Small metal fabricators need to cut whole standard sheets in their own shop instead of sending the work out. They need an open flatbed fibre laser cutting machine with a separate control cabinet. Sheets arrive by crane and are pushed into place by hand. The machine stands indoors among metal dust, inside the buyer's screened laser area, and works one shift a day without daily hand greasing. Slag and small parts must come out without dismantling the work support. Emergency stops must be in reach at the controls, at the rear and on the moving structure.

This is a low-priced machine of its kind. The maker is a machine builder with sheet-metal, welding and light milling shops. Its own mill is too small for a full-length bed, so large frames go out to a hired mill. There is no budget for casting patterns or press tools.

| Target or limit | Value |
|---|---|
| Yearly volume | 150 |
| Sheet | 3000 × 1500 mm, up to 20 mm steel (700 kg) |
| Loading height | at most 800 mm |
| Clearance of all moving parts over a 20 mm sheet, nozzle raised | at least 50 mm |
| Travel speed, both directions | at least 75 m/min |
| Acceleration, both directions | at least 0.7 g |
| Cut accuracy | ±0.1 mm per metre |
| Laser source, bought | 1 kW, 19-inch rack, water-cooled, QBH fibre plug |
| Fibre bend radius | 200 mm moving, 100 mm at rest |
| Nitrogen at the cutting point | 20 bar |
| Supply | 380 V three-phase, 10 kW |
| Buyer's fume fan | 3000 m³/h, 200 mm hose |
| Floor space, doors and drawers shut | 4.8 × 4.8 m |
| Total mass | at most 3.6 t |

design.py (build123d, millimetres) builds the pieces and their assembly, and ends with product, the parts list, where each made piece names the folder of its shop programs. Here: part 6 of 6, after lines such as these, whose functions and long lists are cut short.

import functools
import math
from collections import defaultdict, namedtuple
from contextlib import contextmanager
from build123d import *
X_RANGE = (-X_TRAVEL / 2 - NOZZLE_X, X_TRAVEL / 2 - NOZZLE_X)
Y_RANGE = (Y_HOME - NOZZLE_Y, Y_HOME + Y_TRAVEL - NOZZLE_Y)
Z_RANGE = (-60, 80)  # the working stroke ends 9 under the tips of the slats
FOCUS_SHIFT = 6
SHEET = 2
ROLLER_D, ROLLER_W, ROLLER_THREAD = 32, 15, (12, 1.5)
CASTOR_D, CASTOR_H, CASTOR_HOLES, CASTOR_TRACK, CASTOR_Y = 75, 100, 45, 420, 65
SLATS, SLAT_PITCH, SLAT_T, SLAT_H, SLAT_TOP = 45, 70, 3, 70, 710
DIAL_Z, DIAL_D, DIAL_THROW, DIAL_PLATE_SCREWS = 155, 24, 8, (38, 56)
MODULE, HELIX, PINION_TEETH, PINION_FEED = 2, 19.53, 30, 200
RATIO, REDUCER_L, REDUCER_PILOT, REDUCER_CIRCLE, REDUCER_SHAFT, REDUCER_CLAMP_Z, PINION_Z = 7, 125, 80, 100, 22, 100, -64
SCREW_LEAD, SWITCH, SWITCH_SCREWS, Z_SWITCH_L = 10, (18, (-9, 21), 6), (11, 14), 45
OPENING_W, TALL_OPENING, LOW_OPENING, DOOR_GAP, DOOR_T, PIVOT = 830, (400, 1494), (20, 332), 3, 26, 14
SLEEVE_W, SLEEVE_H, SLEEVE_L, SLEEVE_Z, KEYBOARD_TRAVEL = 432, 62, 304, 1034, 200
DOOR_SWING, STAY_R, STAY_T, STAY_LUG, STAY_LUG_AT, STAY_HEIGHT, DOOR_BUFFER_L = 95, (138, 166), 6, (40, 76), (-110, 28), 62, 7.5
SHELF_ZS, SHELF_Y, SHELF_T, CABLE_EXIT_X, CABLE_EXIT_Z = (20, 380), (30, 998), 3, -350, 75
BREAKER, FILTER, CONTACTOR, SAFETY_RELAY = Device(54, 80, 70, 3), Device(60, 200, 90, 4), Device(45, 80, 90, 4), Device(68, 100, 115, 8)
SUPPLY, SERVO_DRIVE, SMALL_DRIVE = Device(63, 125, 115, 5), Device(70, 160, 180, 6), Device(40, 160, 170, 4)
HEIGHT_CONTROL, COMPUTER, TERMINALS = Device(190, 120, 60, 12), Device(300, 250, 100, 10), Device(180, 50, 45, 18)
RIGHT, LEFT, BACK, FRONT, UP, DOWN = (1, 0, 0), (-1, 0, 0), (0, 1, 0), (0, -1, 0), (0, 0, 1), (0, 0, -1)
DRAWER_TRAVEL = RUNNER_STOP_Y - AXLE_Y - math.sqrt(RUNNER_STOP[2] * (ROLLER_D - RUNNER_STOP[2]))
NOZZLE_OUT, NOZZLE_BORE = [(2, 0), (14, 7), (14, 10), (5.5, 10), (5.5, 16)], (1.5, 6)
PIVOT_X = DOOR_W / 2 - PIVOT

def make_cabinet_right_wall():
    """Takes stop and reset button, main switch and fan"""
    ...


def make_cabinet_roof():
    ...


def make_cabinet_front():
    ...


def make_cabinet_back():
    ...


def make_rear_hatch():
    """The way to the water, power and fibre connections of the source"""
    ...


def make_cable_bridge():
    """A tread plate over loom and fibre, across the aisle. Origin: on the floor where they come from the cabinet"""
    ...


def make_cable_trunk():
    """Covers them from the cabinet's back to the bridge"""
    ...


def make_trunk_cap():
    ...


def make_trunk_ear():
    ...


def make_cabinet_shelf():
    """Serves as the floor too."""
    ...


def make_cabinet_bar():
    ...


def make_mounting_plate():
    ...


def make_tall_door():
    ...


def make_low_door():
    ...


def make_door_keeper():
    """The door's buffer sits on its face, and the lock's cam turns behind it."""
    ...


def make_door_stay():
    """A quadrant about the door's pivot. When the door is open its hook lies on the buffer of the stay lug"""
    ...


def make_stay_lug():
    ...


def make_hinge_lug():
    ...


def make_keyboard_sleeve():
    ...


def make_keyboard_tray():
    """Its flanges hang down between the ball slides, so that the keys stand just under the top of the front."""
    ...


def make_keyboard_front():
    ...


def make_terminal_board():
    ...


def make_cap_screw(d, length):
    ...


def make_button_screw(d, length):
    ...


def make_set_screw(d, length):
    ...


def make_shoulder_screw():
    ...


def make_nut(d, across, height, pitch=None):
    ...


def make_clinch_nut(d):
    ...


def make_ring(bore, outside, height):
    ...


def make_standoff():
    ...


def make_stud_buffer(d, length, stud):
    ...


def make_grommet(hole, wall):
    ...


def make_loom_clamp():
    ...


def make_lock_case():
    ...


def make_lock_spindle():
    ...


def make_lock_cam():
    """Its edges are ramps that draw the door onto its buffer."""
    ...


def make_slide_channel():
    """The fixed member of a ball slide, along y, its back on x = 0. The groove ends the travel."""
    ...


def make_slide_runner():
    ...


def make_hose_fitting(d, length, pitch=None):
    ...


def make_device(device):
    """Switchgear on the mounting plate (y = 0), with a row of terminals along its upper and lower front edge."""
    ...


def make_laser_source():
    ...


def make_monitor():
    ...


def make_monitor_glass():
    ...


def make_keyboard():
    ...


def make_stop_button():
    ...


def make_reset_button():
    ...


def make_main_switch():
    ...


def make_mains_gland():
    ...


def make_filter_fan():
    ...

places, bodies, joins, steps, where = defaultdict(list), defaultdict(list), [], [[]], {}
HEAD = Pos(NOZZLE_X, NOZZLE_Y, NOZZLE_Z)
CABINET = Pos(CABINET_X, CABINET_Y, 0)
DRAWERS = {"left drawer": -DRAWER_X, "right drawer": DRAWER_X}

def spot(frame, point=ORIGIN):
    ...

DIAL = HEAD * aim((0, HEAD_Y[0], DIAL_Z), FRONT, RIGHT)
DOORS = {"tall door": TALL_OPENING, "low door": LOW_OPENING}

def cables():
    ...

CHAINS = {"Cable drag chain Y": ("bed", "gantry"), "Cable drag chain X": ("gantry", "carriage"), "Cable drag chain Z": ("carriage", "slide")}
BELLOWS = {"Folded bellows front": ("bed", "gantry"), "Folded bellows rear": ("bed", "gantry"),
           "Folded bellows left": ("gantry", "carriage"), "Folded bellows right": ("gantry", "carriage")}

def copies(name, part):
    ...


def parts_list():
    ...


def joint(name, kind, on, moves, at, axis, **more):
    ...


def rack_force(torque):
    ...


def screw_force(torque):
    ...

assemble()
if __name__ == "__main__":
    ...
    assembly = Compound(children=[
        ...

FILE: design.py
        *copies("Cabinet shelf", make_cabinet_shelf()),  # Cabinet shelf
        *copies("Clinch nut M5", make_clinch_nut(5)),  # Clinch nut M5
        *copies("Cabinet bar", make_cabinet_bar()),  # Cabinet bar
        *copies("Door keeper", make_door_keeper()),  # Door keeper
        *copies("Cabinet right wall", make_cabinet_right_wall()),  # Cabinet right wall
        *copies("Cabinet roof", make_cabinet_roof()),  # Cabinet roof
        *copies("Cabinet front", make_cabinet_front()),  # Cabinet front
        *copies("Hinge lug", make_hinge_lug()),  # Hinge lug
        *copies("Cabinet back", make_cabinet_back()),  # Cabinet back
        *copies("Rear hatch", make_rear_hatch()),  # Rear hatch
        *copies("Stay lug", make_stay_lug()),  # Stay lug
        *copies("Door buffer", make_stud_buffer(20, 7.5, 5)),  # Door buffer
        *copies("Water bulkhead", make_hose_fitting(22, 14, 1)),  # Water bulkhead
        *copies("Ring nut", make_nut(22, 27, 6, 1)),  # Ring nut
        *copies("Loom clamp", make_loom_clamp()),  # Loom clamp
        *copies("Mounting plate", make_mounting_plate()),  # Mounting plate
        *copies("Circuit breaker", make_device(BREAKER)),  # Circuit breaker
        *copies("Branch breaker", make_device(BREAKER)),  # Branch breaker
        *copies("Small breaker", make_device(BREAKER)),  # Small breaker
        *copies("Line filter", make_device(FILTER)),  # Line filter
        *copies("Contactor", make_device(CONTACTOR)),  # Contactor
        *copies("Safety relay", make_device(SAFETY_RELAY)),  # Safety relay
        *copies("Power supply", make_device(SUPPLY)),  # Power supply
        *copies("Servo drive", make_device(SERVO_DRIVE)),  # Servo drive
        *copies("Z servo drive", make_device(SMALL_DRIVE)),  # Z servo drive
        *copies("Height controller", make_device(HEIGHT_CONTROL)),  # Height controller
        *copies("Computer", make_device(COMPUTER)),  # Computer
        *copies("Terminal strip", make_device(TERMINALS)),  # Terminal strip
        *copies("Standoff", make_standoff()),  # Standoff
        *copies("Terminal board", make_terminal_board()),  # Terminal board
        *copies("Laser source", make_laser_source()),  # Laser source
        *copies("Stop button", make_stop_button()),  # Stop button
        *copies("Reset button", make_reset_button()),  # Reset button
        *copies("Main switch", make_main_switch()),  # Main switch
        *copies("Filter fan", make_filter_fan()),  # Filter fan
        *copies("Cable grommet", make_grommet(96, SHEET)),  # Cable grommet
        *copies("Shelf grommet", make_grommet(96, SHELF_T)),  # Shelf grommet
        *copies("Mains gland", make_mains_gland()),  # Mains gland
        *copies("Gland nut", make_nut(32, 41, 7, 1.5)),  # Gland nut
        *copies("Low door", make_low_door()),  # Low door
        *copies("Door stay", make_door_stay()),  # Door stay
        *copies("Lock case", make_lock_case()),  # Lock case
        *copies("Lock spindle", make_lock_spindle()),  # Lock spindle
        *copies("Thin nut M16", make_nut(16, 20, 4, 1)),  # Thin nut M16
        *copies("Lock cam", make_lock_cam()),  # Lock cam
        *copies("Tall door", make_tall_door()),  # Tall door
        *copies("Keyboard sleeve", make_keyboard_sleeve()),  # Keyboard sleeve
        *copies("Monitor", make_monitor()),  # Monitor
        *copies("Monitor glass", make_monitor_glass()),  # Monitor glass
        *copies("Keyboard tray", make_keyboard_tray()),  # Keyboard tray
        *copies("Keyboard front", make_keyboard_front()),  # Keyboard front
        *copies("Keyboard", make_keyboard()),  # Keyboard
        *copies("Slide channel", make_slide_channel()),  # Slide channel
        *copies("Slide runner", make_slide_runner()),  # Slide runner
        *copies("Pivot washer", make_ring(8.4, 16, 1.6)),  # Pivot washer
        *copies("Pivot screw", make_shoulder_screw()),  # Pivot screw
        *copies("Cable bridge", make_cable_bridge()),  # Cable bridge
        *copies("Cable trunk", make_cable_trunk()),  # Cable trunk
        *copies("Trunk cap", make_trunk_cap()),  # Trunk cap
        *copies("Trunk ear", make_trunk_ear()),  # Trunk ear
        *copies("Button screw M4x6", make_button_screw(4, 6)),  # Button screw M4x6
        *copies("Button screw M4x8", make_button_screw(4, 8)),  # Button screw M4x8
        *copies("Button screw M4x10", make_button_screw(4, 10)),  # Button screw M4x10
        *copies("Button screw M4x12", make_button_screw(4, 12)),  # Button screw M4x12
        *copies("Button screw M5x8", make_button_screw(5, 8)),  # Button screw M5x8
        *copies("Button screw M5x10", make_button_screw(5, 10)),  # Button screw M5x10
        *copies("Button screw M6x8", make_button_screw(6, 8)),  # Button screw M6x8
        *copies("Cap screw M3x8", make_cap_screw(3, 8)),  # Cap screw M3x8
        *copies("Cap screw M3x12", make_cap_screw(3, 12)),  # Cap screw M3x12
        *copies("Cap screw M4x12", make_cap_screw(4, 12)),  # Cap screw M4x12
        *copies("Cap screw M4x20", make_cap_screw(4, 20)),  # Cap screw M4x20
        *copies("Cap screw M4x30", make_cap_screw(4, 30)),  # Cap screw M4x30
        *copies("Cap screw M4x40", make_cap_screw(4, 40)),  # Cap screw M4x40
        *copies("Cap screw M5x12", make_cap_screw(5, 12)),  # Cap screw M5x12
        *copies("Cap screw M5x16", make_cap_screw(5, 16)),  # Cap screw M5x16
        *copies("Cap screw M5x20", make_cap_screw(5, 20)),  # Cap screw M5x20
        *copies("Cap screw M5x25", make_cap_screw(5, 25)),  # Cap screw M5x25
        *copies("Cap screw M5x30", make_cap_screw(5, 30)),  # Cap screw M5x30
        *copies("Cap screw M6x12", make_cap_screw(6, 12)),  # Cap screw M6x12
        *copies("Cap screw M6x16", make_cap_screw(6, 16)),  # Cap screw M6x16
        *copies("Cap screw M6x20", make_cap_screw(6, 20)),  # Cap screw M6x20
        *copies("Cap screw M6x25", make_cap_screw(6, 25)),  # Cap screw M6x25
        *copies("Cap screw M6x30", make_cap_screw(6, 30)),  # Cap screw M6x30
        *copies("Cap screw M8x20", make_cap_screw(8, 20)),  # Cap screw M8x20
        *copies("Cap screw M8x25", make_cap_screw(8, 25)),  # Cap screw M8x25
        *copies("Cap screw M8x30", make_cap_screw(8, 30)),  # Cap screw M8x30
        *copies("Cap screw M8x35", make_cap_screw(8, 35)),  # Cap screw M8x35
        *copies("Cap screw M10x25", make_cap_screw(10, 25)),  # Cap screw M10x25
        *copies("Set screw M5x8", make_set_screw(5, 8)),  # Set screw M5x8
        *copies("Set screw M6x8", make_set_screw(6, 8)),  # Set screw M6x8
    ])

    rack_drives = [("right Y", "Y", "gantry", "Y", 1, 1, 1), ("left Y", "Y", "gantry", "Y", 2, 2, -1), ("X", "X", "carriage", "X", 1, 3, -1)]
    drawer_wheels = [(body, f"{body} {kind} {n}", hub) for body in DRAWERS for kind, hub in (("roller", ROLLER_W / 2), ("castor", CASTOR_D / 2 - CASTOR_H)) for n in (1, 2)]
    dial_turn = round(math.degrees(math.asin(FOCUS_SHIFT / DIAL_THROW)), 1)
    product = {
        "name": "Fibre laser cutting machine 3015",
        "yearly": 150,
        "pieces": parts_list(),
        "bodies": bodies,
        "joins": joins,
        "joints": [
            joint("Y", "slide", "bed", "gantry", where["Y guide block-1"], BACK, range=Y_RANGE),
            joint("X", "slide", "gantry", "carriage", where["X guide block-1"], RIGHT, range=X_RANGE),
            joint("Z", "slide", "carriage", "slide", where["Ball nut-1"], UP, range=Z_RANGE),
            *(joint(f"{name} {part}", "hinge", on, f"{name} {part}", where[f"{size} reducer-{n}"] * Pos(0, 0, z), UP)
              for name, _, on, size, n, _, _ in rack_drives for part, z in (("pinion", 0), ("rotor", REDUCER_CLAMP_Z))),
            joint("Z screw", "hinge", "carriage", "Z screw", where["Thrust bearing inner ring-2"], UP),
            joint("focus dial", "hinge", "slide", "dial", DIAL, FRONT, range=[-dial_turn, dial_turn], holds_by=["Dial O-ring-1", "Focus housing-1"]),
            joint("focus", "slide", "slide", "lens", where["Lens barrel-1"], UP, range=[-FOCUS_SHIFT, FOCUS_SHIFT]),
            *(joint(body, "slide", "bed", body, where[f"Scrap pan front-{n}"], BACK, range=[0, DRAWER_TRAVEL], lifts_off=True) for n, body in enumerate(DRAWERS, 1)),
            *(joint(wheel, "hinge", body, wheel, where[bodies[wheel][0]] * Pos(0, 0, hub), RIGHT) for body, wheel, hub in drawer_wheels),
            *(joint(body, "hinge", "bed", body, CABINET * Pos(PIVOT_X, PIVOT, opening[0]), UP, range=[0, DOOR_SWING], holds_by="hand") for body, opening in DOORS.items()),
            *(joint(f"{body} lock", "hinge", body, f"{body} lock", where[f"Lock case-{n}"], FRONT, range=[0, 90], holds_by=[f"Lock case-{n}", f"Lock spindle-{n}"])
              for n, body in enumerate(("low door", "tall door"), 1)),
            joint("keyboard drawer", "slide", "tall door", "keyboard drawer", where["Slide runner-1"], FRONT, range=[0, KEYBOARD_TRAVEL], holds_by=["Slide channel-1", "Slide runner-1"]),
        ],

        "stops": [
            {"joint": "Y", "at": Y_RANGE[0], "between": ["Striker-1", "Buffer-1"]},
            {"joint": "Y", "at": Y_RANGE[1], "between": ["Striker-1", "Buffer-3"]},
            {"joint": "X", "at": X_RANGE[0], "between": ["Striker-3", "Buffer-11"]},
            {"joint": "X", "at": X_RANGE[1], "between": ["Striker-3", "Buffer-9"]},
            {"joint": "Z", "at": Z_RANGE[0], "between": ["Nut block-1", "Z buffer-1"]},
            {"joint": "Z", "at": Z_RANGE[1], "between": ["Nut block-1", "Z buffer-3"]},
            *({"joint": body, "at": DRAWER_TRAVEL, "between": [f"Roller ring-{2 * n - 1}", f"Runner stop-{2 * n}"]} for n, body in enumerate(DRAWERS, 1)),
            *({"joint": body, "at": DOOR_SWING, "between": [f"Door stay-{3 - n}", f"Door buffer-{2 + n}"]} for n, body in enumerate(DOORS, 1)),
        ],
        "loops": [{"between": ["lens", "dial"], "type": "slot", "at": spot(where["Dowel 4x10-1"]), "axis": FRONT, "along": RIGHT}],
        "couples": [
            *({"follows": f"{name} pinion", "drive": axis, "ratio": sense * 360 / PINION_FEED, "between": [f"Pinion-{pinion}", f"{size} rack-{n}"]}
              for name, axis, _, size, n, pinion, sense in rack_drives),
            *({"follows": f"{name} rotor", "drive": f"{name} pinion", "ratio": RATIO, "between": [f"{size} reducer input-{n}", f"{size} reducer output-{n}"], "unit": True}
              for name, _, _, size, n, _, _ in rack_drives),
            {"follows": "Z screw", "drive": "Z", "ratio": -360 / SCREW_LEAD, "between": ["Ball screw-1", "Ball nut-1"], "unit": True},
        ],
        "drives": [
            *({"joint": "Y", "by": [f"Y servo-{n}", f"Y servo rotor-{n}"], "rated": rack_force(5.4), "peak": rack_force(14), "speed": 1420} for n in (1, 2)),
            {"joint": "X", "by": ["X servo-1", "X servo rotor-1"], "rated": rack_force(2.4), "peak": rack_force(7.2), "speed": 1420},
            {"joint": "Z", "by": ["Z servo-1", "Z servo rotor-1"], "rated": screw_force(1.27), "peak": screw_force(3.8), "speed": 500, "brake": True},
        ],
        "tools": [{"on": "Nozzle-1", "at": spot(HEAD), "payload_kg": 2.5}],
        "slings": [[f"{name}-{n + 1}", *ends] for name, ends in (BELLOWS | CHAINS).items() for n in range(len(places[name]))],
        # Rails
        #   380 V, three phases, 32 A, in black 4 x 6 mm2: gland, main switch, circuit breaker, line filter, two contactors in series,
        #     terminal strip, branch breakers. The load is 18.4 A. Behind the three-pole branch breakers, in orange 4 x 1.5 mm2:
        #     three servo drives (3.5 A, 10.5 A peak) and the laser source (6 A) on 10 A each, the Z servo drive (1.9 A, 5.5 A peak) on 4 A.
        #   24 V, 10 A: the power supply, tapped ahead of the contactors through its own 4 A breaker. It feeds computer and monitor (4 A),
        #     height controller (0.5 A), safety relay and contactor coils (0.7 A), fan (0.3 A) and, through the safety relay,
        #     the terminal board (1.9 A, fused at 3 A).
        #   Earth: from the terminal strip on the mounting plate to a lug each on cabinet, both doors, bed and gantry, and in each motor cable.
        # Loads
        #   Right Y, left Y and X motor: servo drives 1, 2 and 3, orange 4 x 1.5 mm2; their encoders: the same drives, green.
        #   Z motor and encoder: Z servo drive, orange and green. Z brake: output 8 of the board, black.
        #   Limit switches of Y, X and Z: inputs 1 to 6 of the board, black. Nozzle: gap amplifier and height controller, black coaxial.
        #   Gas valves: outputs 1 to 3, damper valves: 4 to 6, grey. Oiler: output 7, grey. Fan: the 24 V rail, black.
        #   Six stop buttons (right skirt, both rear corners, both gantry ends, cabinet), and the switch from the box for the door of the
        #     screened area: in series on both channels of the safety relay, grey.
        #     At once it opens the source's interlock and drops the board, so that the Z brake falls in and the gas shuts, and the drives brake;
        #     after 0.2 s it opens their safe-torque-off inputs and both contactors. Reset button: the relay, through the mirror contacts, grey.
        "cables": cables(),
        "order": steps[0],
        "show": [
            {"move": {"low door lock": 90, "tall door lock": 90, "Z": 60, "X": -150, "Y": -450}, "seconds": 1.2},
            {"move": {"Z": -36}, "seconds": 0.5},
            {"move": {"X": 330}, "seconds": 0.8},
            {"move": {"Y": 350}, "seconds": 1},
            {"move": {"X": -150}, "seconds": 0.8},
            {"move": {"Y": -450}, "seconds": 1},
            {"move": {"Z": 0}, "seconds": 0.3},
            {"move": {"X": 0, "Y": 0}, "seconds": 0.8},
        ],
        "carries": [{"on": [f"Slat-{n + 1}" for n in range(SLATS)], "newtons": 7000}],  # a whole sheet of 20 mm
        "beside": ["Cabinet left wall-1"],  # the cabinet stands on the floor by itself, tied to the machine by the loom only
        "spec": {
            "grams": 3200000,
            "volts": 380,
            "watts": 10000,
            "flows": [{"of": "nitrogen", "bar": 20, "in": spot(where["Head fitting-1"], (0, 0, 16)), "out": spot(HEAD, (0, 0, 1)), "bore": NOZZLE_BORE[0]},
                      {"of": "water", "bar": 4, "in": spot(where["Head fitting-2"], (0, 0, 16)), "out": spot(where["Head fitting-3"], (0, 0, 16)), "bore": 2}],
        },
    }
